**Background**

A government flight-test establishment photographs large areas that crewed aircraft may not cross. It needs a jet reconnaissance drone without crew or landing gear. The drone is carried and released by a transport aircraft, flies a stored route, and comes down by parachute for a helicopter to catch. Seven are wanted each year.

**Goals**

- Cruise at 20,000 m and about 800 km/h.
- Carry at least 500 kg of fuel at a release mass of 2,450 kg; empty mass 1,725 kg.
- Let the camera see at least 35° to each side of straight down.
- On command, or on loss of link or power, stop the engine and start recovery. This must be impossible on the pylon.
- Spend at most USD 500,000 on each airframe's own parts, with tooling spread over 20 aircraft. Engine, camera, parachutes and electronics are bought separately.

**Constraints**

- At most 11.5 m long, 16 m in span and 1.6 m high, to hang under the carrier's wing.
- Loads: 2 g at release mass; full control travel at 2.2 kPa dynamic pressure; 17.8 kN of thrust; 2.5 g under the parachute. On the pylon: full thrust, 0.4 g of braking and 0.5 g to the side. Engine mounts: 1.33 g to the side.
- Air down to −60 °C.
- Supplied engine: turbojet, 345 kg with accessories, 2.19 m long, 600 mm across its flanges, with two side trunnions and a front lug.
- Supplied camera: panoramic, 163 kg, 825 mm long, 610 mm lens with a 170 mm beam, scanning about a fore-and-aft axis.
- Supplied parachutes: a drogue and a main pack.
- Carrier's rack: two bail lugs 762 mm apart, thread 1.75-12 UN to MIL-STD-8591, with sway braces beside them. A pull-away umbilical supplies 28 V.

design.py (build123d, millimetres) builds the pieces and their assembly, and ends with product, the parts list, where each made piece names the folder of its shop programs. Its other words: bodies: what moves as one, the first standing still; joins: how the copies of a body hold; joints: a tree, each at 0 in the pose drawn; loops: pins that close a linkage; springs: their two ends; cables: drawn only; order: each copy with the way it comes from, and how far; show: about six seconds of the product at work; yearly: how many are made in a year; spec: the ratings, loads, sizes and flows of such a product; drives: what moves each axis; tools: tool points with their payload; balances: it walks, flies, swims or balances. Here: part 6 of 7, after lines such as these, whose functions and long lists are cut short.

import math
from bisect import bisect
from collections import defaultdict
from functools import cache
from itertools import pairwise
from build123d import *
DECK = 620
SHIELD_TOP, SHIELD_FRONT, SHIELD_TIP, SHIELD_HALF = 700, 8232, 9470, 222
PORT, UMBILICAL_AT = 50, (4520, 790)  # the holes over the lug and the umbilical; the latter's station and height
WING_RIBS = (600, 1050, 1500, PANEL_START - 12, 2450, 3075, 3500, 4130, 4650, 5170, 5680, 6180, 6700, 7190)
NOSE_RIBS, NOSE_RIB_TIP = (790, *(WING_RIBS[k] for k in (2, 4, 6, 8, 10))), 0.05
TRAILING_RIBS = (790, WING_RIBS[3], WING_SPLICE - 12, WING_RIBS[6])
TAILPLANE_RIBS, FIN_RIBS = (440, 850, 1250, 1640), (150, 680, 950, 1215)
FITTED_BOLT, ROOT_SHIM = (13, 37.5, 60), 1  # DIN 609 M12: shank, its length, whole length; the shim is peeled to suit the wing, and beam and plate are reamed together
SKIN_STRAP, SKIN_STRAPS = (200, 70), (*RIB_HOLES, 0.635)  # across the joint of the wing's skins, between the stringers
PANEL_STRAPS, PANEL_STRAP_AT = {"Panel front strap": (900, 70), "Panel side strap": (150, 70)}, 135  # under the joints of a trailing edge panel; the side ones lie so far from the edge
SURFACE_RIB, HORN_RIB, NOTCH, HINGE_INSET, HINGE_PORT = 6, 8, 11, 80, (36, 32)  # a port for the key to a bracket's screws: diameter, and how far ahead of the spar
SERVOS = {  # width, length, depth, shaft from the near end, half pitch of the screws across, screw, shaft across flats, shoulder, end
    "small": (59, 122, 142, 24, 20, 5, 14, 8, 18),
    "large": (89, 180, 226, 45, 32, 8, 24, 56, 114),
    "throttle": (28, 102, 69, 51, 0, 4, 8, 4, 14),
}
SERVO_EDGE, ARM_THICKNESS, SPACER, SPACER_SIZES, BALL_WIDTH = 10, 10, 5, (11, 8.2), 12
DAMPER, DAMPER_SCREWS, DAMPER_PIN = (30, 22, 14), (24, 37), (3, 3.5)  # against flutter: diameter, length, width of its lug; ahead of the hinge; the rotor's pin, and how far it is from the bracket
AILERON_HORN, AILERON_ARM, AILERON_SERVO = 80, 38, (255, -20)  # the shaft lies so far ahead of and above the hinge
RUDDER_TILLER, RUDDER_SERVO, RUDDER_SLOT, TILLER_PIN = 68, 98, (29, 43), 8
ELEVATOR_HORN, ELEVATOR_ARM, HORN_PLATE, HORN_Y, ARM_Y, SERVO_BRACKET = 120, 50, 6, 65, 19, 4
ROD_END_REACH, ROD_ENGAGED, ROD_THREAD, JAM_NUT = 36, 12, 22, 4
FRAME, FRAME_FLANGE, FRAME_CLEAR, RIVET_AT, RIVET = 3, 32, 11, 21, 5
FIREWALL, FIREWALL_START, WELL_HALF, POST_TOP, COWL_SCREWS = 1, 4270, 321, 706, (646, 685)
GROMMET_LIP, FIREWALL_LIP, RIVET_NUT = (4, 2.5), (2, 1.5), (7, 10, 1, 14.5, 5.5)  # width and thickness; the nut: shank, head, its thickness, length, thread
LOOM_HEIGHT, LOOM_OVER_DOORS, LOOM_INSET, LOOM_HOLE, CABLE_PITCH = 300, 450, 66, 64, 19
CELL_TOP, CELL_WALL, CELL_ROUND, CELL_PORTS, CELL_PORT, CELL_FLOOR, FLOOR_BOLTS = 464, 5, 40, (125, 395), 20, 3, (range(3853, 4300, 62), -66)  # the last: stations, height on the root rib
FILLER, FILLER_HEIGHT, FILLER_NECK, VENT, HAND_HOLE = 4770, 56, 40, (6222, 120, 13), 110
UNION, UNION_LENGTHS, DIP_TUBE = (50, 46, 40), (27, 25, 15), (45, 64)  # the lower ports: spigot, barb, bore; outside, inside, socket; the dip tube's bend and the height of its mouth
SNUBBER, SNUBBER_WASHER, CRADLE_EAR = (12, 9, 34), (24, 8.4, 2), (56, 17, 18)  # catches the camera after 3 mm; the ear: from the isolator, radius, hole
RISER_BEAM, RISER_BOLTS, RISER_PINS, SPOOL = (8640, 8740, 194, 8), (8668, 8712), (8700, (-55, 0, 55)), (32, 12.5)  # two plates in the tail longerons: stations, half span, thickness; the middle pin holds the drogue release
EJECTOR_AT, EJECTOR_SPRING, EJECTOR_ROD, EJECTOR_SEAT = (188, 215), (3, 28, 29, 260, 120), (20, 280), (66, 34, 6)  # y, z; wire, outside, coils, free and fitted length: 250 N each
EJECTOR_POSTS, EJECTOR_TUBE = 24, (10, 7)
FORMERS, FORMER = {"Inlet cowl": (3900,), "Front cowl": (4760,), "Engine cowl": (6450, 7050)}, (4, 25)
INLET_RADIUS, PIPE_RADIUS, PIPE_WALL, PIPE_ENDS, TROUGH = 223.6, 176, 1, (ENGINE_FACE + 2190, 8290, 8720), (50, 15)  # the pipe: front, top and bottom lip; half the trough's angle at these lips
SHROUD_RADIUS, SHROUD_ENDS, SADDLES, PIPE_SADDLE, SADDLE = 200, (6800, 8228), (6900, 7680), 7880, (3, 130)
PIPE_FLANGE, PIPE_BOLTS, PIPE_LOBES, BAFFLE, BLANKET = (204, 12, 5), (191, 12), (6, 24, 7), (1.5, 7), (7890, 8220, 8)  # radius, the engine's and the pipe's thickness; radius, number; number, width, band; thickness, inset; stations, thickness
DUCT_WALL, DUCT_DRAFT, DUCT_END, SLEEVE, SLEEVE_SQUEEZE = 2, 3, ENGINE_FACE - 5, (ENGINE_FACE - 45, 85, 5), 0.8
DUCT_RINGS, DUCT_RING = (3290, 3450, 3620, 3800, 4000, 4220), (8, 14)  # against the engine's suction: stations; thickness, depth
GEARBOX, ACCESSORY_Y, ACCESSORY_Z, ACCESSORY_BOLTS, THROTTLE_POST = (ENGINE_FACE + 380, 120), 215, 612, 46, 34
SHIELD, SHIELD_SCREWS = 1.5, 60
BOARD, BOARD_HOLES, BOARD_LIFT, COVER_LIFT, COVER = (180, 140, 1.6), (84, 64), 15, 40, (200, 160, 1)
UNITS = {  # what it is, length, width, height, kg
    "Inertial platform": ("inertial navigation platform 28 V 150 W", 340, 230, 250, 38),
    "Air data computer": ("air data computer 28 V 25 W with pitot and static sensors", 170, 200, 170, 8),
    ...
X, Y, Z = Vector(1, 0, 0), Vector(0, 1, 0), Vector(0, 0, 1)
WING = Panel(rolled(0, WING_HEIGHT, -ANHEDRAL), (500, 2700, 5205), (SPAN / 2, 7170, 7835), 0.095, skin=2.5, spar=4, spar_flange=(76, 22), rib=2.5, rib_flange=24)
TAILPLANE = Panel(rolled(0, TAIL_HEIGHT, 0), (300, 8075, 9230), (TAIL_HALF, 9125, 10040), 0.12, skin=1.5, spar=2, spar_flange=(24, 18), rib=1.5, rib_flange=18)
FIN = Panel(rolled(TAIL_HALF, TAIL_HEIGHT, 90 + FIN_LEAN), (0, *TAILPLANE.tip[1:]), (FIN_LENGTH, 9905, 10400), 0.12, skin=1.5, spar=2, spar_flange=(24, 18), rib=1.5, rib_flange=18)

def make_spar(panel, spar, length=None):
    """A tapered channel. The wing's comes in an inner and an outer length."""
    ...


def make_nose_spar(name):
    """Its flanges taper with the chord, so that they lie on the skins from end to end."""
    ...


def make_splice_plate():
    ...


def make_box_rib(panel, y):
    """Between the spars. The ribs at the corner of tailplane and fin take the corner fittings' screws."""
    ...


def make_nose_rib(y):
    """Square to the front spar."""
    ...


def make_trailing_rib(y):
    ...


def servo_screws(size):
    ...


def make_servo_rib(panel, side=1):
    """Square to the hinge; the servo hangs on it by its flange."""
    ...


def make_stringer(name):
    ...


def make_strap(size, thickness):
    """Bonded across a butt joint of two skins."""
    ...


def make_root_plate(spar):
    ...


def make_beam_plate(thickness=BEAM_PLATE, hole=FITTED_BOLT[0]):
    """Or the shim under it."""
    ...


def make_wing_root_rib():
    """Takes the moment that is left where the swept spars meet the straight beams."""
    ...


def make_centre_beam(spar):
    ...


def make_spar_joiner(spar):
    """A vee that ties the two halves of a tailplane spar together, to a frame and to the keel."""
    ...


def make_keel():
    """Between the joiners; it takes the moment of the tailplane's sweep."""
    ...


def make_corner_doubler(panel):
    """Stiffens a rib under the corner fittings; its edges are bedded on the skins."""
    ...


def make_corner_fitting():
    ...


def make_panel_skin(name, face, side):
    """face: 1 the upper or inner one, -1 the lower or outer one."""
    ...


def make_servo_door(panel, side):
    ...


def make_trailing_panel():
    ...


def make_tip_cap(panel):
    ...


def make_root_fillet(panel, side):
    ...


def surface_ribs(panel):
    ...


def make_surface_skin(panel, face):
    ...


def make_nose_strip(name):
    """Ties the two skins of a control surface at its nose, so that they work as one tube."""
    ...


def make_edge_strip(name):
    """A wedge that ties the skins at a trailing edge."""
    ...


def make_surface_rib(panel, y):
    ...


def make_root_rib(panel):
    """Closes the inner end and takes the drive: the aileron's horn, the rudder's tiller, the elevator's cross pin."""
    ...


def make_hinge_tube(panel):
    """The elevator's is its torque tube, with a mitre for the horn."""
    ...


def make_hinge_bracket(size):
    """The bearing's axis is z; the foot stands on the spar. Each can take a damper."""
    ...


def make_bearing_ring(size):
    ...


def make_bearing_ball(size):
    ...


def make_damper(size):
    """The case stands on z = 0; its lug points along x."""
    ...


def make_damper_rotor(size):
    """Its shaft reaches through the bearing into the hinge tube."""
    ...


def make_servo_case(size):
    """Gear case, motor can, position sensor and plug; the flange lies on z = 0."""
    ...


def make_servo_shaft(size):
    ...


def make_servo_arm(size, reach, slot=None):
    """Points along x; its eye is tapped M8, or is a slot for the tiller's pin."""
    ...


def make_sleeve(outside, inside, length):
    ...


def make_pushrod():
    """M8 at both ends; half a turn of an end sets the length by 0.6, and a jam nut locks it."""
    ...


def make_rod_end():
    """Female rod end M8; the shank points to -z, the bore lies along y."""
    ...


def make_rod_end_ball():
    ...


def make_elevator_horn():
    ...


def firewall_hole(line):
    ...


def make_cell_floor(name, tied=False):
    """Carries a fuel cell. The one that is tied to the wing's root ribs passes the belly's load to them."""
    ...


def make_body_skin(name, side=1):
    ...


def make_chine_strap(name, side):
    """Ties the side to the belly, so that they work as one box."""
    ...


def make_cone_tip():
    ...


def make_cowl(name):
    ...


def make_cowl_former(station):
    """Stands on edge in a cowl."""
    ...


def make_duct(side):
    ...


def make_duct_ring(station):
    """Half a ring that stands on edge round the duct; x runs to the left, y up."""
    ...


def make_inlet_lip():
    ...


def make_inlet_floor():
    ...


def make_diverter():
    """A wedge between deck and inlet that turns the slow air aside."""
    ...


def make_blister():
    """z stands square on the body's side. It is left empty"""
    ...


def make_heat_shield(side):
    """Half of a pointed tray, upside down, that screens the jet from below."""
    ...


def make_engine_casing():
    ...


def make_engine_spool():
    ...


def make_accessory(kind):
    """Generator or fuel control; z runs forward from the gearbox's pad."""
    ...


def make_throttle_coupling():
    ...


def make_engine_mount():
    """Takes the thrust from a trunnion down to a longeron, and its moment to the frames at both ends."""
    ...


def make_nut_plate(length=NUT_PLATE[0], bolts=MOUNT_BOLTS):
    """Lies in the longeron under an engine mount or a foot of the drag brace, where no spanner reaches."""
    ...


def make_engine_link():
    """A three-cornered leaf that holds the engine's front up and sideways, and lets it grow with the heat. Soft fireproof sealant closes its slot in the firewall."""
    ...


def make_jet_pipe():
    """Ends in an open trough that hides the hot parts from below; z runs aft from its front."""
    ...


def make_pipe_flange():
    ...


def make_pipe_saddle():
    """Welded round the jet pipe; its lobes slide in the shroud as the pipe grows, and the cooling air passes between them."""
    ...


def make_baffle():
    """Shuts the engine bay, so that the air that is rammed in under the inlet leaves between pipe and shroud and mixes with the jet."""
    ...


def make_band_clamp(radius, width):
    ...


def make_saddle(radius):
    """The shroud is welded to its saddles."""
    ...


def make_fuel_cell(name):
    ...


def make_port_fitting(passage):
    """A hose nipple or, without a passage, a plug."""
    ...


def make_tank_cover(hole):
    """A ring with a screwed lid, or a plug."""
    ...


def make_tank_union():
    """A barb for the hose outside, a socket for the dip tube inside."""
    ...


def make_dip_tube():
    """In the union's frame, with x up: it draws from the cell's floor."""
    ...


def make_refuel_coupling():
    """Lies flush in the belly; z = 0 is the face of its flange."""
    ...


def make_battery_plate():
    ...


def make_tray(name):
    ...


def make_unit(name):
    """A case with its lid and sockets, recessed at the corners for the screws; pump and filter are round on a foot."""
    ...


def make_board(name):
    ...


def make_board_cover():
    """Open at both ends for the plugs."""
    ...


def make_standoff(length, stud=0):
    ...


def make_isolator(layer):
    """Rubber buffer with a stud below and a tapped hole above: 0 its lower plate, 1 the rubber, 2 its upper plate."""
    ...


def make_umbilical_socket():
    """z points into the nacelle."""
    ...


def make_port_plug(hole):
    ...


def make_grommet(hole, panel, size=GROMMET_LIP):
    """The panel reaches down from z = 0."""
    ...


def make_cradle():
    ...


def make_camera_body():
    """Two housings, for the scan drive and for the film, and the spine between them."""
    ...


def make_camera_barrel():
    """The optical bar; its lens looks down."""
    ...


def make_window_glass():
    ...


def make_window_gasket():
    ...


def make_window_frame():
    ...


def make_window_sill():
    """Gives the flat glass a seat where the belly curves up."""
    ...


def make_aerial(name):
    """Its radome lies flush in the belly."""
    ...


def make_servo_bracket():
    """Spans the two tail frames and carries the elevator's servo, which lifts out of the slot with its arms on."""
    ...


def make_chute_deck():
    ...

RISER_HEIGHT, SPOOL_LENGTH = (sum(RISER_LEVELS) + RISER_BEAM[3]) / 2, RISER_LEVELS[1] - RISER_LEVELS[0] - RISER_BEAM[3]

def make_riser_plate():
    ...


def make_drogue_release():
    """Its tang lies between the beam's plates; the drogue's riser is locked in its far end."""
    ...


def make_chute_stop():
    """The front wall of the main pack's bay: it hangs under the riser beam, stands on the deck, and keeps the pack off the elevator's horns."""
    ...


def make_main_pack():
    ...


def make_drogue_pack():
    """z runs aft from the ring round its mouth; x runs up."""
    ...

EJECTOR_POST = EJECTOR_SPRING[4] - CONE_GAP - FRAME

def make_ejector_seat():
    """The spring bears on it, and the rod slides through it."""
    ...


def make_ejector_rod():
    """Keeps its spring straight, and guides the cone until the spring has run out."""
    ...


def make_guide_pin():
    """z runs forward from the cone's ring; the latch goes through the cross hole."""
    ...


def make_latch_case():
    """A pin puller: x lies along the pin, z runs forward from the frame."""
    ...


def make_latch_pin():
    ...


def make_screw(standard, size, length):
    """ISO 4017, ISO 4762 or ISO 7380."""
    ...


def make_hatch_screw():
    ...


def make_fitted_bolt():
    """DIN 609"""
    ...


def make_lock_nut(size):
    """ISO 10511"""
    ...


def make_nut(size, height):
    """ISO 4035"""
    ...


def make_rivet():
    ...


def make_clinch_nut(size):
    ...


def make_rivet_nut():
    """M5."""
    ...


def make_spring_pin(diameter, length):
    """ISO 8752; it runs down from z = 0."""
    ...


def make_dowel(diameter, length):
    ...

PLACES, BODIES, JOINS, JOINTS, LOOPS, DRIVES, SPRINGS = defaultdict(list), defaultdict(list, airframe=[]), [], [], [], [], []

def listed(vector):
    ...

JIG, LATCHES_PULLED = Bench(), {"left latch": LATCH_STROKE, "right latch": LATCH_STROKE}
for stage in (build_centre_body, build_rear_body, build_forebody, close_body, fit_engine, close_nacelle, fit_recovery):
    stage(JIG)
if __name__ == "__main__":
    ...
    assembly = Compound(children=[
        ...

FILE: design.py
        *[place * make_chine_strap("Nose", -1) for place in PLACES["Right nose chine strap"]],  # Right nose chine strap
        *[place * make_chine_strap("Body", -1) for place in PLACES["Right body chine strap"]],  # Right body chine strap
        *[place * make_body_skin("Forebody shell") for place in PLACES["Forebody shell"]],  # Forebody shell
        *[place * make_body_skin("Front saddle") for place in PLACES["Front saddle"]],  # Front saddle
        *[place * make_body_skin("Aft saddle") for place in PLACES["Aft saddle"]],  # Aft saddle
        *[place * make_body_skin("Camera belly") for place in PLACES["Camera belly"]],  # Camera belly
        *[place * make_body_skin("Front belly") for place in PLACES["Front belly"]],  # Front belly
        *[place * make_body_skin("Middle belly") for place in PLACES["Middle belly"]],  # Middle belly
        *[place * make_body_skin("Aft belly") for place in PLACES["Aft belly"]],  # Aft belly
        *[place * make_body_skin("Upper tail cone") for place in PLACES["Upper tail cone"]],  # Upper tail cone
        *[place * make_body_skin("Lower tail cone") for place in PLACES["Lower tail cone"]],  # Lower tail cone
        *[place * make_body_skin("Side skin", 1) for place in PLACES["Left side skin"]],  # Left side skin
        *[place * make_duct(1) for place in PLACES["Left duct half"]],  # Left duct half
        *[place * make_body_skin("Side skin", -1) for place in PLACES["Right side skin"]],  # Right side skin
        *[place * make_duct(-1) for place in PLACES["Right duct half"]],  # Right duct half
        *[place * make_duct_ring(DUCT_RINGS[0]) for place in PLACES["Duct ring 1"]],  # Duct ring 1
        *[place * make_duct_ring(DUCT_RINGS[1]) for place in PLACES["Duct ring 2"]],  # Duct ring 2
        *[place * make_duct_ring(DUCT_RINGS[2]) for place in PLACES["Duct ring 3"]],  # Duct ring 3
        *[place * make_duct_ring(DUCT_RINGS[3]) for place in PLACES["Duct ring 4"]],  # Duct ring 4
        *[place * make_duct_ring(DUCT_RINGS[4]) for place in PLACES["Duct ring 5"]],  # Duct ring 5
        *[place * make_duct_ring(DUCT_RINGS[5]) for place in PLACES["Duct ring 6"]],  # Duct ring 6
        *[place * make_cone_tip() for place in PLACES["Cone tip"]],  # Cone tip
        *[place * make_inlet_lip() for place in PLACES["Inlet lip"]],  # Inlet lip
        *[place * make_inlet_floor() for place in PLACES["Inlet floor"]],  # Inlet floor
        *[place * make_diverter() for place in PLACES["Diverter"]],  # Diverter
        *[place * make_cowl("Inlet cowl") for place in PLACES["Inlet cowl"]],  # Inlet cowl
        *[place * make_cowl("Front cowl") for place in PLACES["Front cowl"]],  # Front cowl
        *[place * make_cowl("Engine cowl") for place in PLACES["Engine cowl"]],  # Engine cowl
        *[place * make_cowl_former(FORMERS["Inlet cowl"][0]) for place in PLACES["Cowl former 1"]],  # Cowl former 1
        *[place * make_cowl_former(FORMERS["Front cowl"][0]) for place in PLACES["Cowl former 2"]],  # Cowl former 2
        *[place * make_cowl_former(FORMERS["Engine cowl"][0]) for place in PLACES["Cowl former 3"]],  # Cowl former 3
        *[place * make_cowl_former(FORMERS["Engine cowl"][1]) for place in PLACES["Cowl former 4"]],  # Cowl former 4
        *[place * make_blister() for place in PLACES["Blister"]],  # Blister
        *[place * make_heat_shield(1) for place in PLACES["Left heat shield"]],  # Left heat shield
        *[place * make_heat_shield(-1) for place in PLACES["Right heat shield"]],  # Right heat shield
        *[place * make_sleeve(12, 6, SHIELD_TOP - SHIELD - DECK) for place in PLACES["Shield spacer"]],  # Shield spacer
        *[place * make_spar(WING, "front", "inner") for place in PLACES["Wing inner front spar"]],  # Wing inner front spar
        *[place * make_spar(WING, "front", "outer") for place in PLACES["Wing outer front spar"]],  # Wing outer front spar
        *[place * make_spar(WING, "rear", "inner") for place in PLACES["Wing inner rear spar"]],  # Wing inner rear spar
        *[place * make_spar(WING, "rear", "outer") for place in PLACES["Wing outer rear spar"]],  # Wing outer rear spar
        *[place * make_box_rib(WING, WING_RIBS[0]) for place in PLACES["Wing rib 1"]],  # Wing rib 1
        *[place * make_box_rib(WING, WING_RIBS[1]) for place in PLACES["Wing rib 2"]],  # Wing rib 2
        *[place * make_box_rib(WING, WING_RIBS[2]) for place in PLACES["Wing rib 3"]],  # Wing rib 3
        *[place * make_box_rib(WING, WING_RIBS[3]) for place in PLACES["Wing rib 4"]],  # Wing rib 4
        *[place * make_box_rib(WING, WING_RIBS[4]) for place in PLACES["Wing rib 5"]],  # Wing rib 5
        *[place * make_box_rib(WING, WING_RIBS[5]) for place in PLACES["Wing rib 6"]],  # Wing rib 6
        *[place * make_box_rib(WING, WING_RIBS[6]) for place in PLACES["Wing rib 7"]],  # Wing rib 7
        *[place * make_box_rib(WING, WING_RIBS[7]) for place in PLACES["Wing rib 8"]],  # Wing rib 8
        *[place * make_box_rib(WING, WING_RIBS[8]) for place in PLACES["Wing rib 9"]],  # Wing rib 9
        *[place * make_box_rib(WING, WING_RIBS[9]) for place in PLACES["Wing rib 10"]],  # Wing rib 10
        *[place * make_box_rib(WING, WING_RIBS[10]) for place in PLACES["Wing rib 11"]],  # Wing rib 11
        *[place * make_box_rib(WING, WING_RIBS[11]) for place in PLACES["Wing rib 12"]],  # Wing rib 12
        *[place * make_box_rib(WING, WING_RIBS[12]) for place in PLACES["Wing rib 13"]],  # Wing rib 13
        *[place * make_box_rib(WING, WING_RIBS[13]) for place in PLACES["Wing rib 14"]],  # Wing rib 14
        *[place * make_spar(TAILPLANE, "front") for place in PLACES["Tailplane front spar"]],  # Tailplane front spar
        *[place * make_spar(TAILPLANE, "rear") for place in PLACES["Tailplane rear spar"]],  # Tailplane rear spar
        *[place * make_box_rib(TAILPLANE, TAILPLANE_RIBS[0]) for place in PLACES["Tailplane rib 1"]],  # Tailplane rib 1
        *[place * make_box_rib(TAILPLANE, TAILPLANE_RIBS[1]) for place in PLACES["Tailplane rib 2"]],  # Tailplane rib 2
        *[place * make_box_rib(TAILPLANE, TAILPLANE_RIBS[2]) for place in PLACES["Tailplane rib 3"]],  # Tailplane rib 3
        *[place * make_box_rib(TAILPLANE, TAILPLANE_RIBS[3]) for place in PLACES["Tailplane rib 4"]],  # Tailplane rib 4
        *[place * make_spar(FIN, "front") for place in PLACES["Fin front spar"]],  # Fin front spar
        *[place * make_spar(FIN, "rear") for place in PLACES["Fin rear spar"]],  # Fin rear spar
        *[place * make_box_rib(FIN, FIN_RIBS[0]) for place in PLACES["Fin rib 1"]],  # Fin rib 1
        *[place * make_box_rib(FIN, FIN_RIBS[1]) for place in PLACES["Fin rib 2"]],  # Fin rib 2
        *[place * make_box_rib(FIN, FIN_RIBS[2]) for place in PLACES["Fin rib 3"]],  # Fin rib 3
        *[place * make_box_rib(FIN, FIN_RIBS[3]) for place in PLACES["Fin rib 4"]],  # Fin rib 4
        *[place * make_nose_rib(NOSE_RIBS[0]) for place in PLACES["Nose rib 1"]],  # Nose rib 1
        *[place * make_nose_rib(NOSE_RIBS[1]) for place in PLACES["Nose rib 2"]],  # Nose rib 2
        *[place * make_nose_rib(NOSE_RIBS[2]) for place in PLACES["Nose rib 3"]],  # Nose rib 3
        *[place * make_nose_rib(NOSE_RIBS[3]) for place in PLACES["Nose rib 4"]],  # Nose rib 4
        *[place * make_nose_rib(NOSE_RIBS[4]) for place in PLACES["Nose rib 5"]],  # Nose rib 5
        *[place * make_nose_rib(NOSE_RIBS[5]) for place in PLACES["Nose rib 6"]],  # Nose rib 6
        *[place * make_trailing_rib(TRAILING_RIBS[0]) for place in PLACES["Trailing rib 1"]],  # Trailing rib 1
        *[place * make_trailing_rib(TRAILING_RIBS[1]) for place in PLACES["Trailing rib 2"]],  # Trailing rib 2
        *[place * make_trailing_rib(TRAILING_RIBS[2]) for place in PLACES["Trailing rib 3"]],  # Trailing rib 3
        *[place * make_trailing_rib(TRAILING_RIBS[3]) for place in PLACES["Trailing rib 4"]],  # Trailing rib 4
        *[place * make_splice_plate() for place in PLACES["Splice plate"]],  # Splice plate
        *[place * make_strap(SKIN_STRAP, WING.skin) for place in PLACES["Wing skin strap"]],  # Wing skin strap
        *[place * make_stringer("Stringer") for place in PLACES["Stringer"]],  # Stringer
        *[place * make_stringer("Short stringer") for place in PLACES["Short stringer"]],  # Short stringer
        *[place * make_nose_spar("Wing inner nose spar") for place in PLACES["Wing inner nose spar"]],  # Wing inner nose spar
        *[place * make_nose_spar("Wing middle nose spar") for place in PLACES["Wing middle nose spar"]],  # Wing middle nose spar
        *[place * make_nose_spar("Wing outer nose spar") for place in PLACES["Wing outer nose spar"]],  # Wing outer nose spar
        *[place * make_nose_spar("Tailplane nose spar") for place in PLACES["Tailplane nose spar"]],  # Tailplane nose spar
        *[place * make_nose_spar("Fin nose spar") for place in PLACES["Fin nose spar"]],  # Fin nose spar
        *[place * make_edge_strip("Wing inner edge strip") for place in PLACES["Wing inner edge strip"]],  # Wing inner edge strip
        *[place * make_edge_strip("Wing outer edge strip") for place in PLACES["Wing outer edge strip"]],  # Wing outer edge strip
        *[place * make_edge_strip("Tailplane edge strip") for place in PLACES["Tailplane edge strip"]],  # Tailplane edge strip
        *[place * make_edge_strip("Fin edge strip") for place in PLACES["Fin edge strip"]],  # Fin edge strip
        *[place * make_edge_strip("Aileron edge strip") for place in PLACES["Aileron edge strip"]],  # Aileron edge strip
        *[place * make_edge_strip("Elevator edge strip") for place in PLACES["Elevator edge strip"]],  # Elevator edge strip
        *[place * make_edge_strip("Rudder edge strip") for place in PLACES["Rudder edge strip"]],  # Rudder edge strip
        *[place * make_nose_strip("Aileron nose strip 1") for place in PLACES["Aileron nose strip 1"]],  # Aileron nose strip 1
        *[place * make_nose_strip("Aileron nose strip 2") for place in PLACES["Aileron nose strip 2"]],  # Aileron nose strip 2
        *[place * make_nose_strip("Elevator nose strip 1") for place in PLACES["Elevator nose strip 1"]],  # Elevator nose strip 1
        *[place * make_nose_strip("Rudder nose strip 1") for place in PLACES["Rudder nose strip 1"]],  # Rudder nose strip 1
        *[place * make_strap(PANEL_STRAPS["Panel front strap"], WING.skin) for place in PLACES["Panel front strap"]],  # Panel front strap
        *[place * make_strap(PANEL_STRAPS["Panel side strap"], WING.skin) for place in PLACES["Panel side strap"]],  # Panel side strap
        *[place * make_root_plate("front") for place in PLACES["Front root plate"]],  # Front root plate
        *[place * make_centre_beam("front") for place in PLACES["Front centre beam"]],  # Front centre beam
        *[place * make_spar_joiner("front") for place in PLACES["Front spar joiner"]],  # Front spar joiner
        *[place * make_root_plate("rear") for place in PLACES["Rear root plate"]],  # Rear root plate
        *[place * make_centre_beam("rear") for place in PLACES["Rear centre beam"]],  # Rear centre beam
        *[place * make_spar_joiner("rear") for place in PLACES["Rear spar joiner"]],  # Rear spar joiner
        *[place * make_beam_plate() for place in PLACES["Beam plate"]],  # Beam plate
        *[place * make_beam_plate(ROOT_SHIM, FITTED_BOLT[0] + 1) for place in PLACES["Root shim"]],  # Root shim
        *[place * make_wing_root_rib() for place in PLACES["Wing root rib"]],  # Wing root rib
        *[place * make_keel() for place in PLACES["Keel"]],  # Keel
        *[place * make_corner_doubler(TAILPLANE) for place in PLACES["Tailplane doubler"]],  # Tailplane doubler
        *[place * make_corner_doubler(FIN) for place in PLACES["Fin doubler"]],  # Fin doubler
        *[place * make_corner_fitting() for place in PLACES["Corner fitting"]],  # Corner fitting
        *[place * make_panel_skin("Inner wing", 1, 1) for place in PLACES["Left inner wing upper skin"]],  # Left inner wing upper skin
        *[place * make_panel_skin("Inner wing", -1, 1) for place in PLACES["Left inner wing lower skin"]],  # Left inner wing lower skin
        *[place * make_panel_skin("Outer wing", 1, 1) for place in PLACES["Left outer wing upper skin"]],  # Left outer wing upper skin
        *[place * make_panel_skin("Outer wing", -1, 1) for place in PLACES["Left outer wing lower skin"]],  # Left outer wing lower skin
        *[place * make_panel_skin("Tailplane", 1, 1) for place in PLACES["Left tailplane upper skin"]],  # Left tailplane upper skin
        *[place * make_panel_skin("Tailplane", -1, 1) for place in PLACES["Left tailplane lower skin"]],  # Left tailplane lower skin
        *[place * make_panel_skin("Fin", 1, 1) for place in PLACES["Left fin inner skin"]],  # Left fin inner skin
        *[place * make_panel_skin("Fin", -1, 1) for place in PLACES["Left fin outer skin"]],  # Left fin outer skin
        *[place * make_root_fillet(WING, 1) for place in PLACES["Left wing fillet"]],  # Left wing fillet
        *[place * make_root_fillet(TAILPLANE, 1) for place in PLACES["Left tailplane fillet"]],  # Left tailplane fillet
        *[place * make_servo_door(WING, 1) for place in PLACES["Left aileron servo door"]],  # Left aileron servo door
        *[place * make_servo_door(FIN, 1) for place in PLACES["Left rudder servo door"]],  # Left rudder servo door
        *[place * make_servo_rib(WING, 1) for place in PLACES["Left aileron servo rib"]],  # Left aileron servo rib
        *[place * make_panel_skin("Inner wing", 1, -1) for place in PLACES["Right inner wing upper skin"]],  # Right inner wing upper skin
        *[place * make_panel_skin("Inner wing", -1, -1) for place in PLACES["Right inner wing lower skin"]],  # Right inner wing lower skin
        *[place * make_panel_skin("Outer wing", 1, -1) for place in PLACES["Right outer wing upper skin"]],  # Right outer wing upper skin
        *[place * make_panel_skin("Outer wing", -1, -1) for place in PLACES["Right outer wing lower skin"]],  # Right outer wing lower skin
        *[place * make_panel_skin("Tailplane", 1, -1) for place in PLACES["Right tailplane upper skin"]],  # Right tailplane upper skin
        *[place * make_panel_skin("Tailplane", -1, -1) for place in PLACES["Right tailplane lower skin"]],  # Right tailplane lower skin
        *[place * make_panel_skin("Fin", 1, -1) for place in PLACES["Right fin inner skin"]],  # Right fin inner skin
        *[place * make_panel_skin("Fin", -1, -1) for place in PLACES["Right fin outer skin"]],  # Right fin outer skin
        *[place * make_root_fillet(WING, -1) for place in PLACES["Right wing fillet"]],  # Right wing fillet
        *[place * make_root_fillet(TAILPLANE, -1) for place in PLACES["Right tailplane fillet"]],  # Right tailplane fillet
        *[place * make_servo_door(WING, -1) for place in PLACES["Right aileron servo door"]],  # Right aileron servo door
        *[place * make_servo_door(FIN, -1) for place in PLACES["Right rudder servo door"]],  # Right rudder servo door
        *[place * make_servo_rib(WING, -1) for place in PLACES["Right aileron servo rib"]],  # Right aileron servo rib
        *[place * make_servo_rib(FIN) for place in PLACES["Rudder servo rib"]],  # Rudder servo rib
        *[place * make_trailing_panel() for place in PLACES["Trailing edge panel"]],  # Trailing edge panel
        *[place * make_tip_cap(WING) for place in PLACES["Wing tip cap"]],  # Wing tip cap
        *[place * make_tip_cap(FIN) for place in PLACES["Fin tip cap"]],  # Fin tip cap
        *[place * make_hinge_tube(WING) for place in PLACES["Aileron tube"]],  # Aileron tube
        *[place * make_root_rib(WING) for place in PLACES["Aileron root rib"]],  # Aileron root rib
        *[place * make_surface_rib(WING, surface_ribs(WING)[0]) for place in PLACES["Aileron rib 1"]],  # Aileron rib 1
        *[place * make_surface_rib(WING, surface_ribs(WING)[1]) for place in PLACES["Aileron rib 2"]],  # Aileron rib 2
        *[place * make_surface_rib(WING, surface_ribs(WING)[2]) for place in PLACES["Aileron rib 3"]],  # Aileron rib 3
        *[place * make_surface_rib(WING, surface_ribs(WING)[3]) for place in PLACES["Aileron rib 4"]],  # Aileron rib 4
        *[place * make_surface_rib(WING, surface_ribs(WING)[4]) for place in PLACES["Aileron rib 5"]],  # Aileron rib 5
        *[place * make_surface_rib(WING, surface_ribs(WING)[5]) for place in PLACES["Aileron rib 6"]],  # Aileron rib 6
        *[place * make_surface_skin(WING, 1) for place in PLACES["Aileron upper skin"]],  # Aileron upper skin
        *[place * make_surface_skin(WING, -1) for place in PLACES["Aileron lower skin"]],  # Aileron lower skin
        *[place * make_hinge_tube(TAILPLANE) for place in PLACES["Elevator tube"]],  # Elevator tube
        *[place * make_root_rib(TAILPLANE) for place in PLACES["Elevator root rib"]],  # Elevator root rib
        *[place * make_surface_rib(TAILPLANE, surface_ribs(TAILPLANE)[0]) for place in PLACES["Elevator rib 1"]],  # Elevator rib 1
        *[place * make_surface_rib(TAILPLANE, surface_ribs(TAILPLANE)[1]) for place in PLACES["Elevator rib 2"]],  # Elevator rib 2
        *[place * make_surface_skin(TAILPLANE, 1) for place in PLACES["Elevator upper skin"]],  # Elevator upper skin
        *[place * make_surface_skin(TAILPLANE, -1) for place in PLACES["Elevator lower skin"]],  # Elevator lower skin
        *[place * make_hinge_tube(FIN) for place in PLACES["Rudder tube"]],  # Rudder tube
        *[place * make_root_rib(FIN) for place in PLACES["Rudder root rib"]],  # Rudder root rib
        *[place * make_surface_rib(FIN, surface_ribs(FIN)[0]) for place in PLACES["Rudder rib 1"]],  # Rudder rib 1
        *[place * make_surface_rib(FIN, surface_ribs(FIN)[1]) for place in PLACES["Rudder rib 2"]],  # Rudder rib 2
        *[place * make_surface_rib(FIN, surface_ribs(FIN)[2]) for place in PLACES["Rudder rib 3"]],  # Rudder rib 3
        *[place * make_surface_rib(FIN, surface_ribs(FIN)[3]) for place in PLACES["Rudder rib 4"]],  # Rudder rib 4
        *[place * make_surface_skin(FIN, 1) for place in PLACES["Rudder upper skin"]],  # Rudder upper skin
        *[place * make_surface_skin(FIN, -1) for place in PLACES["Rudder lower skin"]],  # Rudder lower skin
        *[place * make_elevator_horn() for place in PLACES["Elevator horn"]],  # Elevator horn
        *[place * make_hinge_bracket(12) for place in PLACES["Hinge bracket 12"]],  # Hinge bracket 12
        *[place * make_bearing_ring(12) for place in PLACES["Bearing ring 12"]],  # Bearing ring 12
        *[place * make_bearing_ball(12) for place in PLACES["Bearing ball 12"]],  # Bearing ball 12
        *[place * make_hinge_bracket(20) for place in PLACES["Hinge bracket 20"]],  # Hinge bracket 20
        *[place * make_bearing_ring(20) for place in PLACES["Bearing ring 20"]],  # Bearing ring 20
        *[place * make_bearing_ball(20) for place in PLACES["Bearing ball 20"]],  # Bearing ball 20
        *[place * make_damper(12) for place in PLACES["Damper 12"]],  # Damper 12
        *[place * make_damper_rotor(12) for place in PLACES["Damper rotor 12"]],  # Damper rotor 12
        *[place * make_spring_pin(DAMPER_PIN[0], 12) for place in PLACES["Damper pin 12"]],  # Damper pin 12
        *[place * make_damper(20) for place in PLACES["Damper 20"]],  # Damper 20
        *[place * make_damper_rotor(20) for place in PLACES["Damper rotor 20"]],  # Damper rotor 20
        *[place * make_spring_pin(DAMPER_PIN[0], 20) for place in PLACES["Damper pin 20"]],  # Damper pin 20
        *[place * make_port_plug(HINGE_PORT[0]) for place in PLACES["Hinge port plug"]],  # Hinge port plug
        *[place * make_servo_arm("small", AILERON_ARM) for place in PLACES["Aileron arm"]],  # Aileron arm
        *[place * make_servo_arm("small", RUDDER_SLOT[1], RUDDER_SLOT) for place in PLACES["Rudder arm"]],  # Rudder arm
        *[place * make_servo_arm("large", ELEVATOR_ARM) for place in PLACES["Elevator arm"]],  # Elevator arm
        *[place * make_sleeve(32, 28, 2 * ARM_Y) for place in PLACES["Arm sleeve"]],  # Arm sleeve
        *[place * make_sleeve(*SPACER_SIZES, SPACER) for place in PLACES["Link spacer"]],  # Link spacer
        *[place * make_pushrod() for place in PLACES["Pushrod"]],  # Pushrod
        *[place * make_servo_bracket() for place in PLACES["Servo bracket"]],  # Servo bracket
        *[place * make_rod_end() for place in PLACES["Rod end"]],  # Rod end
        *[place * make_rod_end_ball() for place in PLACES["Rod end ball"]],  # Rod end ball
        *[place * make_servo_case("small") for place in PLACES["Surface servo"]],  # Surface servo
        *[place * make_servo_shaft("small") for place in PLACES["Surface servo shaft"]],  # Surface servo shaft
        *[place * make_servo_case("large") for place in PLACES["Elevator servo"]],  # Elevator servo
        *[place * make_servo_shaft("large") for place in PLACES["Elevator servo shaft"]],  # Elevator servo shaft
        *[place * make_servo_case("throttle") for place in PLACES["Throttle servo"]],  # Throttle servo
        *[place * make_servo_shaft("throttle") for place in PLACES["Throttle servo shaft"]],  # Throttle servo shaft
        *[place * make_engine_casing() for place in PLACES["Engine casing"]],  # Engine casing
        *[place * make_engine_spool() for place in PLACES["Engine spool"]],  # Engine spool
        *[place * make_accessory("generator") for place in PLACES["Generator"]],  # Generator
        *[place * make_accessory("fuel control") for place in PLACES["Fuel control"]],  # Fuel control
        *[place * make_servo_shaft("throttle") for place in PLACES["Fuel control shaft"]],  # Fuel control shaft
        *[place * make_throttle_coupling() for place in PLACES["Throttle coupling"]],  # Throttle coupling
        *[place * make_sleeve(8, 5, THROTTLE_POST) for place in PLACES["Throttle post"]],  # Throttle post
        *[place * make_engine_mount() for place in PLACES["Engine mount"]],  # Engine mount
        *[place * make_nut_plate() for place in PLACES["Nut plate"]],  # Nut plate
        *[place * make_engine_link() for place in PLACES["Engine link"]],  # Engine link
        *[place * make_jet_pipe() for place in PLACES["Jet pipe"]],  # Jet pipe
        *[place * make_sleeve(2 * SHROUD_RADIUS, 2 * (SHROUD_RADIUS - PIPE_WALL), SHROUD_ENDS[1] - SHROUD_ENDS[0]) for place in PLACES["Cooling shroud"]],  # Cooling shroud
        *[place * make_saddle(SHROUD_RADIUS + 0.05) for place in PLACES["Shroud saddle"]],  # Shroud saddle
        *[place * make_pipe_saddle() for place in PLACES["Pipe saddle"]],  # Pipe saddle
        *[place * make_pipe_flange() for place in PLACES["Pipe flange"]],  # Pipe flange
        *[place * make_baffle() for place in PLACES["Baffle"]],  # Baffle
        *[place * make_sleeve(2 * (SHROUD_RADIUS + BLANKET[2]), 2 * SHROUD_RADIUS, BLANKET[1] - BLANKET[0]) for place in PLACES["Shroud blanket"]],  # Shroud blanket
        *[place * make_band_clamp(INLET_RADIUS + SLEEVE[2] - SLEEVE_SQUEEZE, 20) for place in PLACES["Duct clamp"]],  # Duct clamp
        *[place * make_sleeve(2 * (INLET_RADIUS + SLEEVE[2]), 2 * INLET_RADIUS + 0.1, SLEEVE[1]) for place in PLACES["Duct coupling"]],  # Duct coupling
        *[place * make_fuel_cell("Front") for place in PLACES["Front fuel cell"]],  # Front fuel cell
        *[place * make_cell_floor("Front") for place in PLACES["Front cell floor"]],  # Front cell floor
        *[place * make_fuel_cell("Middle") for place in PLACES["Middle fuel cell"]],  # Middle fuel cell
        *[place * make_cell_floor("Middle") for place in PLACES["Middle cell floor"]],  # Middle cell floor
        *[place * make_fuel_cell("Rear") for place in PLACES["Rear fuel cell"]],  # Rear fuel cell
        *[place * make_cell_floor("Rear") for place in PLACES["Rear cell floor"]],  # Rear cell floor
        *[place * make_cell_floor("Front", True) for place in PLACES["Tied cell floor"]],  # Tied cell floor
        *[place * make_refuel_coupling() for place in PLACES["Refuel coupling"]],  # Refuel coupling
        *[place * make_port_fitting(12) for place in PLACES["Hose nipple"]],  # Hose nipple
        *[place * make_port_fitting(0) for place in PLACES["Port plug"]],  # Port plug
        *[place * make_tank_union() for place in PLACES["Tank union"]],  # Tank union
        *[place * make_tank_union() for place in PLACES["Flap valve"]],  # Flap valve
        *[place * make_tank_cover(UNION[0]) for place in PLACES["Union plug"]],  # Union plug
        *[place * make_dip_tube() for place in PLACES["Dip tube"]],  # Dip tube
        *[place * make_tank_cover(HAND_HOLE) for place in PLACES["Hand hole cover"]],  # Hand hole cover
        *[place * make_grommet(FILLER_NECK + 2 * GROMMET_LIP[0], CELL_WALL) for place in PLACES["Filler grommet"]],  # Filler grommet
        *[place * make_tray("Sensor tray") for place in PLACES["Sensor tray"]],  # Sensor tray
        *[place * make_tray("Power tray") for place in PLACES["Power tray"]],  # Power tray
        *[place * make_tray("Fuel tray") for place in PLACES["Fuel tray"]],  # Fuel tray
        *[place * make_tray("Recovery tray") for place in PLACES["Recovery tray"]],  # Recovery tray
        *[place * make_tray("Telemetry tray") for place in PLACES["Telemetry tray"]],  # Telemetry tray
        *[place * make_battery_plate() for place in PLACES["Battery plate"]],  # Battery plate
        *[place * make_cradle() for place in PLACES["Camera cradle"]],  # Camera cradle
        *[place * make_sleeve(*SNUBBER) for place in PLACES["Snubber sleeve"]],  # Snubber sleeve
        *[place * make_sleeve(*SNUBBER_WASHER) for place in PLACES["Snubber washer"]],  # Snubber washer
        *[place * make_grommet(LOOM_HOLE, FRAME) for place in PLACES["Loom grommet"]],  # Loom grommet
        *[place * make_grommet(firewall_hole(16), FIREWALL, FIREWALL_LIP) for place in PLACES["Firewall grommet"]],  # Firewall grommet
        *[place * make_grommet(firewall_hole(6), FIREWALL, FIREWALL_LIP) for place in PLACES["Firewall grommet 6"]],  # Firewall grommet 6
        *[place * make_grommet(firewall_hole(10), FIREWALL, FIREWALL_LIP) for place in PLACES["Firewall grommet 10"]],  # Firewall grommet 10
        *[place * make_grommet(firewall_hole(14), FIREWALL, FIREWALL_LIP) for place in PLACES["Firewall grommet 14"]],  # Firewall grommet 14
        *[place * make_unit("Inertial platform") for place in PLACES["Inertial platform"]],  # Inertial platform
        *[place * make_unit("Air data computer") for place in PLACES["Air data computer"]],  # Air data computer
        *[place * make_unit("Camera control") for place in PLACES["Camera control"]],  # Camera control
        *[place * make_unit("Main battery") for place in PLACES["Main battery"]],  # Main battery
        *[place * make_unit("Contactor box") for place in PLACES["Contactor box"]],  # Contactor box
        *[place * make_unit("Fuel pump") for place in PLACES["Fuel pump"]],  # Fuel pump
        *[place * make_unit("Fuel filter") for place in PLACES["Fuel filter"]],  # Fuel filter
        *[place * make_unit("Fuel valve") for place in PLACES["Fuel valve"]],  # Fuel valve
        *[place * make_unit("Telemetry set") for place in PLACES["Telemetry set"]],  # Telemetry set
        *[place * make_unit("Command receiver") for place in PLACES["Command receiver"]],  # Command receiver
        *[place * make_unit("Doppler radar") for place in PLACES["Doppler radar"]],  # Doppler radar
        *[place * make_unit("Navigation computer") for place in PLACES["Navigation computer"]],  # Navigation computer
        *[place * make_unit("Tracking beacon") for place in PLACES["Tracking beacon"]],  # Tracking beacon
        *[place * make_unit("Recovery battery") for place in PLACES["Recovery battery"]],  # Recovery battery
        *[place * make_unit("Tank pressure valve") for place in PLACES["Tank pressure valve"]],  # Tank pressure valve
        *[place * make_unit("Arming switch") for place in PLACES["Arming switch"]],  # Arming switch
        *[place * make_unit("Barometric switch") for place in PLACES["Barometric switch"]],  # Barometric switch
        *[place * make_board("Junction board") for place in PLACES["Junction board"]],  # Junction board
        *[place * make_board("Autopilot board") for place in PLACES["Autopilot board"]],  # Autopilot board
        *[place * make_board("Sequencer board") for place in PLACES["Sequencer board"]],  # Sequencer board
        *[place * make_board_cover() for place in PLACES["Board cover"]],  # Board cover
        *[place * make_standoff(BOARD_LIFT) for place in PLACES["Board standoff"]],  # Board standoff
        *[place * make_standoff(COVER_LIFT, 8) for place in PLACES["Cover standoff"]],  # Cover standoff
        *[place * make_isolator(0) for place in PLACES["Isolator base"]],  # Isolator base
        *[place * make_isolator(1) for place in PLACES["Isolator rubber"]],  # Isolator rubber
        *[place * make_isolator(2) for place in PLACES["Isolator top"]],  # Isolator top
        *[place * make_camera_body() for place in PLACES["Camera"]],  # Camera
        *[place * make_camera_barrel() for place in PLACES["Optical bar"]],  # Optical bar
        *[place * make_window_glass() for place in PLACES["Window glass"]],  # Window glass
        *[place * make_window_gasket() for place in PLACES["Window gasket"]],  # Window gasket
        *[place * make_window_frame() for place in PLACES["Window frame"]],  # Window frame
        *[place * make_window_sill() for place in PLACES["Window sill"]],  # Window sill
        *[place * make_aerial("Doppler aerial") for place in PLACES["Doppler aerial"]],  # Doppler aerial
        *[place * make_aerial("Telemetry aerial") for place in PLACES["Telemetry aerial"]],  # Telemetry aerial
        *[place * make_aerial("Command aerial") for place in PLACES["Command aerial"]],  # Command aerial
        *[place * make_aerial("Beacon aerial") for place in PLACES["Beacon aerial"]],  # Beacon aerial
        *[place * make_umbilical_socket() for place in PLACES["Umbilical socket"]],  # Umbilical socket
        *[place * make_port_plug(PORT) for place in PLACES["Lug port plug"]],  # Lug port plug
        *[place * make_screw("ISO4017", 8, 16) for place in PLACES["Hexagon bolt M8x16"]],  # Hexagon bolt M8x16
        *[place * make_chute_deck() for place in PLACES["Parachute deck"]],  # Parachute deck
        *[place * make_chute_stop() for place in PLACES["Parachute stop"]],  # Parachute stop
        *[place * make_riser_plate() for place in PLACES["Riser plate"]],  # Riser plate
        *[place * make_sleeve(*SPOOL, SPOOL_LENGTH) for place in PLACES["Riser spool"]],  # Riser spool
        *[place * make_drogue_release() for place in PLACES["Drogue release"]],  # Drogue release
        *[place * make_sleeve(EJECTOR_SPRING[1], EJECTOR_SPRING[1] - 2 * EJECTOR_SPRING[0], EJECTOR_SPRING[4]) for place in PLACES["Ejector spring"]],  # Ejector spring
        *[place * make_ejector_rod() for place in PLACES["Ejector rod"]],  # Ejector rod
        *[place * make_ejector_seat() for place in PLACES["Ejector seat"]],  # Ejector seat
        *[place * make_sleeve(*EJECTOR_TUBE, EJECTOR_POST) for place in PLACES["Ejector post"]],  # Ejector post
        *[place * make_main_pack() for place in PLACES["Main parachute"]],  # Main parachute
        *[place * make_drogue_pack() for place in PLACES["Drogue parachute"]],  # Drogue parachute
        *[place * make_guide_pin() for place in PLACES["Guide pin"]],  # Guide pin
        *[place * make_latch_case() for place in PLACES["Latch"]],  # Latch
        *[place * make_latch_pin() for place in PLACES["Latch pin"]],  # Latch pin
        *[place * make_screw("ISO4017", 8, 20) for place in PLACES["Hexagon bolt M8x20"]],  # Hexagon bolt M8x20
        *[place * make_screw("ISO4017", 8, 55) for place in PLACES["Hexagon bolt M8x55"]],  # Hexagon bolt M8x55
        *[place * make_screw("ISO4017", 12, 25) for place in PLACES["Hexagon bolt M12x25"]],  # Hexagon bolt M12x25
        *[place * make_screw("ISO4017", 12, 35) for place in PLACES["Hexagon bolt M12x35"]],  # Hexagon bolt M12x35
        *[place * make_screw("ISO4017", 12, 60) for place in PLACES["Hexagon bolt M12x60"]],  # Hexagon bolt M12x60
        *[place * make_screw("ISO4017", 16, 30) for place in PLACES["Hexagon bolt M16x30"]],  # Hexagon bolt M16x30
        *[place * make_screw("ISO4762", 4, 30) for place in PLACES["Cap screw M4x30"]],  # Cap screw M4x30
        *[place * make_screw("ISO4762", 4, 50) for place in PLACES["Cap screw M4x50"]],  # Cap screw M4x50
        *[place * make_screw("ISO4762", 5, 12) for place in PLACES["Cap screw M5x12"]],  # Cap screw M5x12
        *[place * make_screw("ISO4762", 5, 90) for place in PLACES["Cap screw M5x90"]],  # Cap screw M5x90
        *[place * make_screw("ISO4762", 6, 16) for place in PLACES["Cap screw M6x16"]],  # Cap screw M6x16
        *[place * make_screw("ISO4762", 6, 120) for place in PLACES["Cap screw M6x120"]],  # Cap screw M6x120
        *[place * make_screw("ISO4762", 8, 12) for place in PLACES["Cap screw M8x12"]],  # Cap screw M8x12
        *[place * make_screw("ISO4762", 8, 16) for place in PLACES["Cap screw M8x16"]],  # Cap screw M8x16
        *[place * make_screw("ISO4762", 8, 20) for place in PLACES["Cap screw M8x20"]],  # Cap screw M8x20
        *[place * make_screw("ISO4762", 8, 25) for place in PLACES["Cap screw M8x25"]],  # Cap screw M8x25
        *[place * make_screw("ISO4762", 8, 30) for place in PLACES["Cap screw M8x30"]],  # Cap screw M8x30
        *[place * make_screw("ISO4762", 8, 35) for place in PLACES["Cap screw M8x35"]],  # Cap screw M8x35

        *[place * make_screw("ISO4762", 10, 55) for place in PLACES["Cap screw M10x55"]],  # Cap screw M10x55
        *[place * make_screw("ISO4762", 12, 16) for place in PLACES["Cap screw M12x16"]],  # Cap screw M12x16
        *[place * make_fitted_bolt() for place in PLACES["Fitted bolt M12x60"]],  # Fitted bolt M12x60
        *[place * make_screw("ISO7380", 4, 6) for place in PLACES["Button screw M4x6"]],  # Button screw M4x6
        *[place * make_screw("ISO7380", 4, 10) for place in PLACES["Button screw M4x10"]],  # Button screw M4x10
        *[place * make_screw("ISO7380", 5, 8) for place in PLACES["Button screw M5x8"]],  # Button screw M5x8
        *[place * make_screw("ISO7380", 5, 10) for place in PLACES["Button screw M5x10"]],  # Button screw M5x10
        *[place * make_screw("ISO7380", 5, 20) for place in PLACES["Button screw M5x20"]],  # Button screw M5x20
        *[place * make_screw("ISO7380", 6, 12) for place in PLACES["Button screw M6x12"]],  # Button screw M6x12
        *[place * make_screw("ISO7380", 6, 16) for place in PLACES["Button screw M6x16"]],  # Button screw M6x16
        *[place * make_screw("ISO7380", 8, 12) for place in PLACES["Button screw M8x12"]],  # Button screw M8x12
        *[place * make_screw("ISO7380", 4, 6) for place in PLACES["Blister screw"]],  # Blister screw
        *[place * make_clinch_nut(4) for place in PLACES["Clinch nut M4"]],  # Clinch nut M4
        *[place * make_clinch_nut(5) for place in PLACES["Clinch nut M5"]],  # Clinch nut M5
        *[place * make_rivet_nut() for place in PLACES["Rivet nut"]],  # Rivet nut
        *[place * make_lock_nut(4) for place in PLACES["Lock nut M4"]],  # Lock nut M4
        *[place * make_lock_nut(6) for place in PLACES["Lock nut M6"]],  # Lock nut M6
        *[place * make_lock_nut(8) for place in PLACES["Lock nut M8"]],  # Lock nut M8
        *[place * make_lock_nut(12) for place in PLACES["Lock nut M12"]],  # Lock nut M12
        *[place * make_dowel(4, 20) for place in PLACES["Clinch stud"]],  # Clinch stud
        *[place * make_dowel(4, 35) for place in PLACES["Window stud"]],  # Window stud
        *[place * make_hatch_screw() for place in PLACES["Hatch screw"]],  # Hatch screw
        *[place * make_nut(8, JAM_NUT) for place in PLACES["Jam nut M8"]],  # Jam nut M8
        *[place * make_rivet() for place in PLACES["Rivet"]],  # Rivet
        *[place * make_spring_pin(6, 60) for place in PLACES["Cross pin"]],  # Cross pin
        *[place * make_dowel(TILLER_PIN, 22) for place in PLACES["Tiller pin"]],  # Tiller pin
        *[place * make_sleeve(30, 6.4, 1.5) for place in PLACES["Shaft washer"]],  # Shaft washer
    ])

# ------------------------------------------------------------------ materials and bought units
SHEET, HARD, STRONG = "aluminium 5052-H32", "aluminium 6061-T6", "aluminium 7075-T6"
STAINLESS, ALLOY_STEEL = "stainless steel 304", "alloy steel 42CrMo4"
CHARCOAL, PRIMER, ANODISED, BRIGHT = "#5f5d68 paint", "#9ea455 paint", "anodised aluminium", "stainless steel"
ENGINE, FUEL_CONTROL = "turbojet engine General Electric J97, 17.8 kN", "hydromechanical fuel control with pump"
CAMERA, PIN_PULLER = "optical-bar panoramic camera, 610 mm lens, 127 mm film, with scan motor 28 V 60 W and encoder", "pin puller actuator 28 V 25 W, 22 mm stroke"
ROD_END, BUFFER = "female rod end M8, right-hand, bore 8, 10 kN", "rubber buffer mount 40 x 30 M8, stud 23 mm and tapped hole"
SERVO_NAMES = {"small": "rotary servo actuator 28 V 170 W, 40 N m", "large": "rotary servo actuator 28 V 280 W, 249 N m", "throttle": "rotary servo actuator 28 V 40 W, 11 N m, with slip clutch"}
DAMPERS = {12: "sealed rotary vane damper, 2 N m s a radian, 20 N m, shaft 8", 20: "sealed rotary vane damper, 3 N m s a radian, 30 N m, shaft 12"}
PITCHES = {4: 0.7, 5: 0.8, 6: 1, 8: 1.25, 10: 1.5, 12: 1.75, 16: 2}


def made(material, finish):
    return {"material": material, "finish": finish}


def bought(name, material, finish, grams, *threads):
    return {"bought": name, "material": material, "finish": finish, "grams": grams, **({"threads": list(threads)} if threads else {})}


def female(size, mouth, run):
    return {"male": False, "d": size, "pitch": PITCHES[size], "from": listed(Vector(mouth)), "to": listed(Vector(mouth) + run)}


def male(size, run):
    return {**female(size, (0, 0, 0), run), "male": True}


def servo_threads(size):
    return [female(SERVOS[size][5], spot, Z * (-2.5 * SERVOS[size][5])) for spot in servo_screws(size)]


def firewall_grommet(line):
    return {**bought(f"fireproof grommet for a {firewall_hole(line)} mm hole, {firewall_hole(line)} x {line}, 1 mm panel", "silicone", "black rubber", round(0.5 + line / 12, 1)), "flexible": True}


def unit(name):
    return bought(UNITS[name][0], "aluminium", "#30343a paint", UNITS[name][4] * 1000)


PIECES = {
    "Frame 1": made(SHEET, ANODISED),
    "Frame 2": made(SHEET, ANODISED),
    "Frame 3": made(SHEET, ANODISED),
    "Frame 4": made(SHEET, ANODISED),
    "Frame 5": made(SHEET, ANODISED),
    "Frame 6": made(SHEET, ANODISED),
    "Frame 7": made(SHEET, ANODISED),
    "Frame 8": made(SHEET, ANODISED),
    "Frame 9": made(SHEET, ANODISED),
    "Frame 10": made(SHEET, ANODISED),
    "Frame 11": made(SHEET, ANODISED),
    "Frame 12": made(SHEET, ANODISED),
    "Frame 13": made(SHEET, ANODISED),
    "Frame 14": made(SHEET, ANODISED),
    "Frame 15": made(SHEET, ANODISED),
    "Frame 16": made(SHEET, ANODISED),
    "Frame 17": made(SHEET, ANODISED),
    "Frame 18": made(SHEET, ANODISED),
    "Frame 19": made(SHEET, ANODISED),
    "Frame 20": made(SHEET, ANODISED),
    "Frame 21": made(SHEET, ANODISED),
    "Lower longeron": made(HARD, PRIMER),
    "Upper longeron": made(HARD, PRIMER),
    "Nose longeron": made(HARD, PRIMER),
    "Camera longeron": made(HARD, PRIMER),
    "Tail longeron": made(HARD, PRIMER),
    "Firewall": made(STAINLESS, BRIGHT),
    "Closing strip 1": made(STAINLESS, BRIGHT),
    "Closing strip 2": made(STAINLESS, BRIGHT),
    "Closing strip 3": made(STAINLESS, BRIGHT),
    "Closing strip 4": made(STAINLESS, BRIGHT),
    "Closing strip 5": made(STAINLESS, BRIGHT),
    "Closing strip 6": made(STAINLESS, BRIGHT),
    "Closing strip 7": made(STAINLESS, BRIGHT),
    "Rail bearer": made(SHEET, ANODISED),
    "Lug leg": made(STRONG, ANODISED),
    "Suspension lug": made(ALLOY_STEEL, "blackened steel"),
    "Rear suspension lug": made(ALLOY_STEEL, "blackened steel"),
    "Lug well": made(ALLOY_STEEL, "blackened steel"),
    "Sway pad": made(ALLOY_STEEL, "blackened steel"),
    "Drag brace": made(ALLOY_STEEL, "blackened steel"),
    "Brace ear": made(ALLOY_STEEL, "blackened steel"),
    "Brace foot": made(ALLOY_STEEL, "blackened steel"),
    "Brace nut plate": made(STAINLESS, BRIGHT),
    "Nose cone": made("PA6", CHARCOAL),
    "Pitot tube": made(STAINLESS, BRIGHT),
    "Butt strap": made(SHEET, ANODISED),
    "Door pad": made(STAINLESS, BRIGHT),
    "Equipment door": made(SHEET, CHARCOAL),
    "Elevator servo door": made(SHEET, CHARCOAL),
    "Power bay door": made(SHEET, CHARCOAL),
    "Battery hatch": made(SHEET, CHARCOAL),
    "Battery hatch land": made(STAINLESS, BRIGHT),
    "Fuel hatch": made(SHEET, CHARCOAL),
    "Fuel hatch land": made(STAINLESS, BRIGHT),
    "Crown band": made(SHEET, ANODISED),
    "Belly strap": made(SHEET, ANODISED),
    "Left nose chine strap": made(SHEET, ANODISED),
    "Left body chine strap": made(SHEET, ANODISED),
    "Right nose chine strap": made(SHEET, ANODISED),
    "Right body chine strap": made(SHEET, ANODISED),
    "Forebody shell": made(SHEET, CHARCOAL),
    "Front saddle": made(SHEET, CHARCOAL),
    "Aft saddle": made(SHEET, CHARCOAL),
    "Camera belly": made(SHEET, CHARCOAL),
    "Front belly": made(SHEET, CHARCOAL),
    "Middle belly": made(SHEET, CHARCOAL),
    "Aft belly": made(SHEET, CHARCOAL),
    "Upper tail cone": made(SHEET, CHARCOAL),
    "Lower tail cone": made(SHEET, CHARCOAL),
    "Left side skin": made(SHEET, CHARCOAL),
    "Left duct half": made(SHEET, "black paint"),
    "Right side skin": made(SHEET, CHARCOAL),
    "Right duct half": made(SHEET, "black paint"),
    "Duct ring 1": made(SHEET, "black paint"),
    "Duct ring 2": made(SHEET, "black paint"),
    "Duct ring 3": made(SHEET, "black paint"),
    "Duct ring 4": made(SHEET, "black paint"),
    "Duct ring 5": made(SHEET, "black paint"),
    "Duct ring 6": made(SHEET, "black paint"),
    "Cone tip": made("PA12", CHARCOAL),
    "Inlet lip": made(HARD, CHARCOAL),
    "Inlet floor": made(SHEET, CHARCOAL),
    "Diverter": made("PA12", CHARCOAL),
    "Inlet cowl": made(SHEET, CHARCOAL),
    "Front cowl": made(SHEET, CHARCOAL),
    "Engine cowl": made(SHEET, CHARCOAL),
    "Cowl former 1": made(HARD, ANODISED),
    "Cowl former 2": made(HARD, ANODISED),
    "Cowl former 3": made(HARD, ANODISED),
    "Cowl former 4": made(HARD, ANODISED),
    "Blister": made(SHEET, CHARCOAL),
    "Left heat shield": made(STAINLESS, CHARCOAL),
    "Right heat shield": made(STAINLESS, CHARCOAL),
    "Shield spacer": made(STAINLESS, BRIGHT),
    "Wing inner front spar": made(SHEET, PRIMER),
    "Wing outer front spar": made(SHEET, PRIMER),
    "Wing inner rear spar": made(SHEET, PRIMER),
    "Wing outer rear spar": made(SHEET, PRIMER),
    "Wing rib 1": made(SHEET, ANODISED),
    "Wing rib 2": made(SHEET, ANODISED),
    "Wing rib 3": made(SHEET, ANODISED),
    "Wing rib 4": made(SHEET, ANODISED),
    "Wing rib 5": made(SHEET, ANODISED),
    "Wing rib 6": made(SHEET, ANODISED),
    "Wing rib 7": made(SHEET, ANODISED),
    "Wing rib 8": made(SHEET, ANODISED),
    "Wing rib 9": made(SHEET, ANODISED),
    "Wing rib 10": made(SHEET, ANODISED),
    "Wing rib 11": made(SHEET, ANODISED),
    "Wing rib 12": made(SHEET, ANODISED),
    "Wing rib 13": made(SHEET, ANODISED),
    "Wing rib 14": made(SHEET, ANODISED),
    "Tailplane front spar": made(SHEET, PRIMER),
    "Tailplane rear spar": made(SHEET, PRIMER),
    "Tailplane rib 1": made(SHEET, ANODISED),
    "Tailplane rib 2": made(SHEET, ANODISED),
    "Tailplane rib 3": made(SHEET, ANODISED),
    "Tailplane rib 4": made(SHEET, ANODISED),
    "Fin front spar": made(SHEET, PRIMER),
    "Fin rear spar": made(SHEET, PRIMER),
    "Fin rib 1": made(SHEET, ANODISED),
    "Fin rib 2": made(SHEET, ANODISED),
    "Fin rib 3": made(SHEET, ANODISED),
    "Fin rib 4": made(SHEET, ANODISED),
    "Nose rib 1": made(SHEET, ANODISED),
    "Nose rib 2": made(SHEET, ANODISED),
    "Nose rib 3": made(SHEET, ANODISED),
    "Nose rib 4": made(SHEET, ANODISED),
    "Nose rib 5": made(SHEET, ANODISED),
    "Nose rib 6": made(SHEET, ANODISED),
    "Trailing rib 1": made(SHEET, ANODISED),
    "Trailing rib 2": made(SHEET, ANODISED),
    "Trailing rib 3": made(SHEET, ANODISED),
    "Trailing rib 4": made(SHEET, ANODISED),
    "Splice plate": made(STRONG, ANODISED),
    "Wing skin strap": made(SHEET, ANODISED),
    "Stringer": made(HARD, PRIMER),
    "Short stringer": made(HARD, PRIMER),
    "Wing inner nose spar": made(SHEET, PRIMER),
    "Wing middle nose spar": made(SHEET, PRIMER),
    "Wing outer nose spar": made(SHEET, PRIMER),
    "Tailplane nose spar": made(SHEET, PRIMER),
    "Fin nose spar": made(SHEET, PRIMER),
    "Wing inner edge strip": made(HARD, PRIMER),
    "Wing outer edge strip": made(HARD, PRIMER),
    "Tailplane edge strip": made(HARD, PRIMER),
    "Fin edge strip": made(HARD, PRIMER),
    "Aileron edge strip": made(HARD, PRIMER),
    "Elevator edge strip": made(HARD, PRIMER),
    "Rudder edge strip": made(HARD, PRIMER),
    "Aileron nose strip 1": made(SHEET, ANODISED),
    "Aileron nose strip 2": made(SHEET, ANODISED),
    "Elevator nose strip 1": made(SHEET, ANODISED),
    "Rudder nose strip 1": made(SHEET, ANODISED),
    "Panel front strap": made(SHEET, ANODISED),
    "Panel side strap": made(SHEET, ANODISED),
    "Front root plate": made(ALLOY_STEEL, PRIMER),
    "Front centre beam": made(STRONG, ANODISED),
    "Front spar joiner": made(STRONG, ANODISED),
    "Rear root plate": made(ALLOY_STEEL, PRIMER),
    "Rear centre beam": made(STRONG, ANODISED),
    "Rear spar joiner": made(STRONG, ANODISED),
    "Beam plate": made(ALLOY_STEEL, PRIMER),
    "Root shim": made(STAINLESS, BRIGHT),
    "Wing root rib": made(ALLOY_STEEL, PRIMER),
    "Keel": made(STRONG, ANODISED),
    "Tailplane doubler": made(STRONG, ANODISED),
    "Fin doubler": made(STRONG, ANODISED),
    "Corner fitting": made(STRONG, ANODISED),
    "Left inner wing upper skin": made(SHEET, CHARCOAL),
    "Left inner wing lower skin": made(SHEET, CHARCOAL),
    "Left outer wing upper skin": made(SHEET, CHARCOAL),
    "Left outer wing lower skin": made(SHEET, CHARCOAL),
    "Left tailplane upper skin": made(SHEET, CHARCOAL),
    "Left tailplane lower skin": made(SHEET, CHARCOAL),
    "Left fin inner skin": made(SHEET, CHARCOAL),
    "Left fin outer skin": made(SHEET, CHARCOAL),
    "Left wing fillet": made(SHEET, CHARCOAL),
    "Left tailplane fillet": made(SHEET, CHARCOAL),
    "Left aileron servo door": made(SHEET, CHARCOAL),
    "Left rudder servo door": made(SHEET, CHARCOAL),
    "Left aileron servo rib": made(SHEET, ANODISED),
    "Right inner wing upper skin": made(SHEET, CHARCOAL),
    "Right inner wing lower skin": made(SHEET, CHARCOAL),
    "Right outer wing upper skin": made(SHEET, CHARCOAL),
    "Right outer wing lower skin": made(SHEET, CHARCOAL),
    "Right tailplane upper skin": made(SHEET, CHARCOAL),
    "Right tailplane lower skin": made(SHEET, CHARCOAL),
    "Right fin inner skin": made(SHEET, CHARCOAL),
    "Right fin outer skin": made(SHEET, CHARCOAL),
    "Right wing fillet": made(SHEET, CHARCOAL),
    "Right tailplane fillet": made(SHEET, CHARCOAL),
    "Right aileron servo door": made(SHEET, CHARCOAL),
    "Right rudder servo door": made(SHEET, CHARCOAL),
    "Right aileron servo rib": made(SHEET, ANODISED),
    "Rudder servo rib": made(SHEET, ANODISED),
    "Trailing edge panel": made(SHEET, CHARCOAL),
    "Wing tip cap": made(HARD, CHARCOAL),
    "Fin tip cap": made(HARD, CHARCOAL),
    "Aileron tube": made(STAINLESS, BRIGHT),
    "Aileron root rib": made(HARD, CHARCOAL),
    "Aileron rib 1": made(HARD, ANODISED),
    "Aileron rib 2": made(HARD, ANODISED),
    "Aileron rib 3": made(HARD, ANODISED),
    "Aileron rib 4": made(HARD, CHARCOAL),
    "Aileron rib 5": made(HARD, ANODISED),
    "Aileron rib 6": made(HARD, ANODISED),
    "Aileron upper skin": made(SHEET, CHARCOAL),
    "Aileron lower skin": made(SHEET, CHARCOAL),
    "Elevator tube": made(STAINLESS, BRIGHT),
    "Elevator root rib": made(HARD, CHARCOAL),
    "Elevator rib 1": made(HARD, ANODISED),
    "Elevator rib 2": made(HARD, CHARCOAL),
    "Elevator upper skin": made(SHEET, CHARCOAL),
    "Elevator lower skin": made(SHEET, CHARCOAL),
    "Rudder tube": made(STAINLESS, BRIGHT),
    "Rudder root rib": made(HARD, CHARCOAL),
    "Rudder rib 1": made(HARD, ANODISED),
    "Rudder rib 2": made(HARD, CHARCOAL),
    "Rudder rib 3": made(HARD, ANODISED),
    "Rudder rib 4": made(HARD, ANODISED),
    "Rudder upper skin": made(SHEET, CHARCOAL),
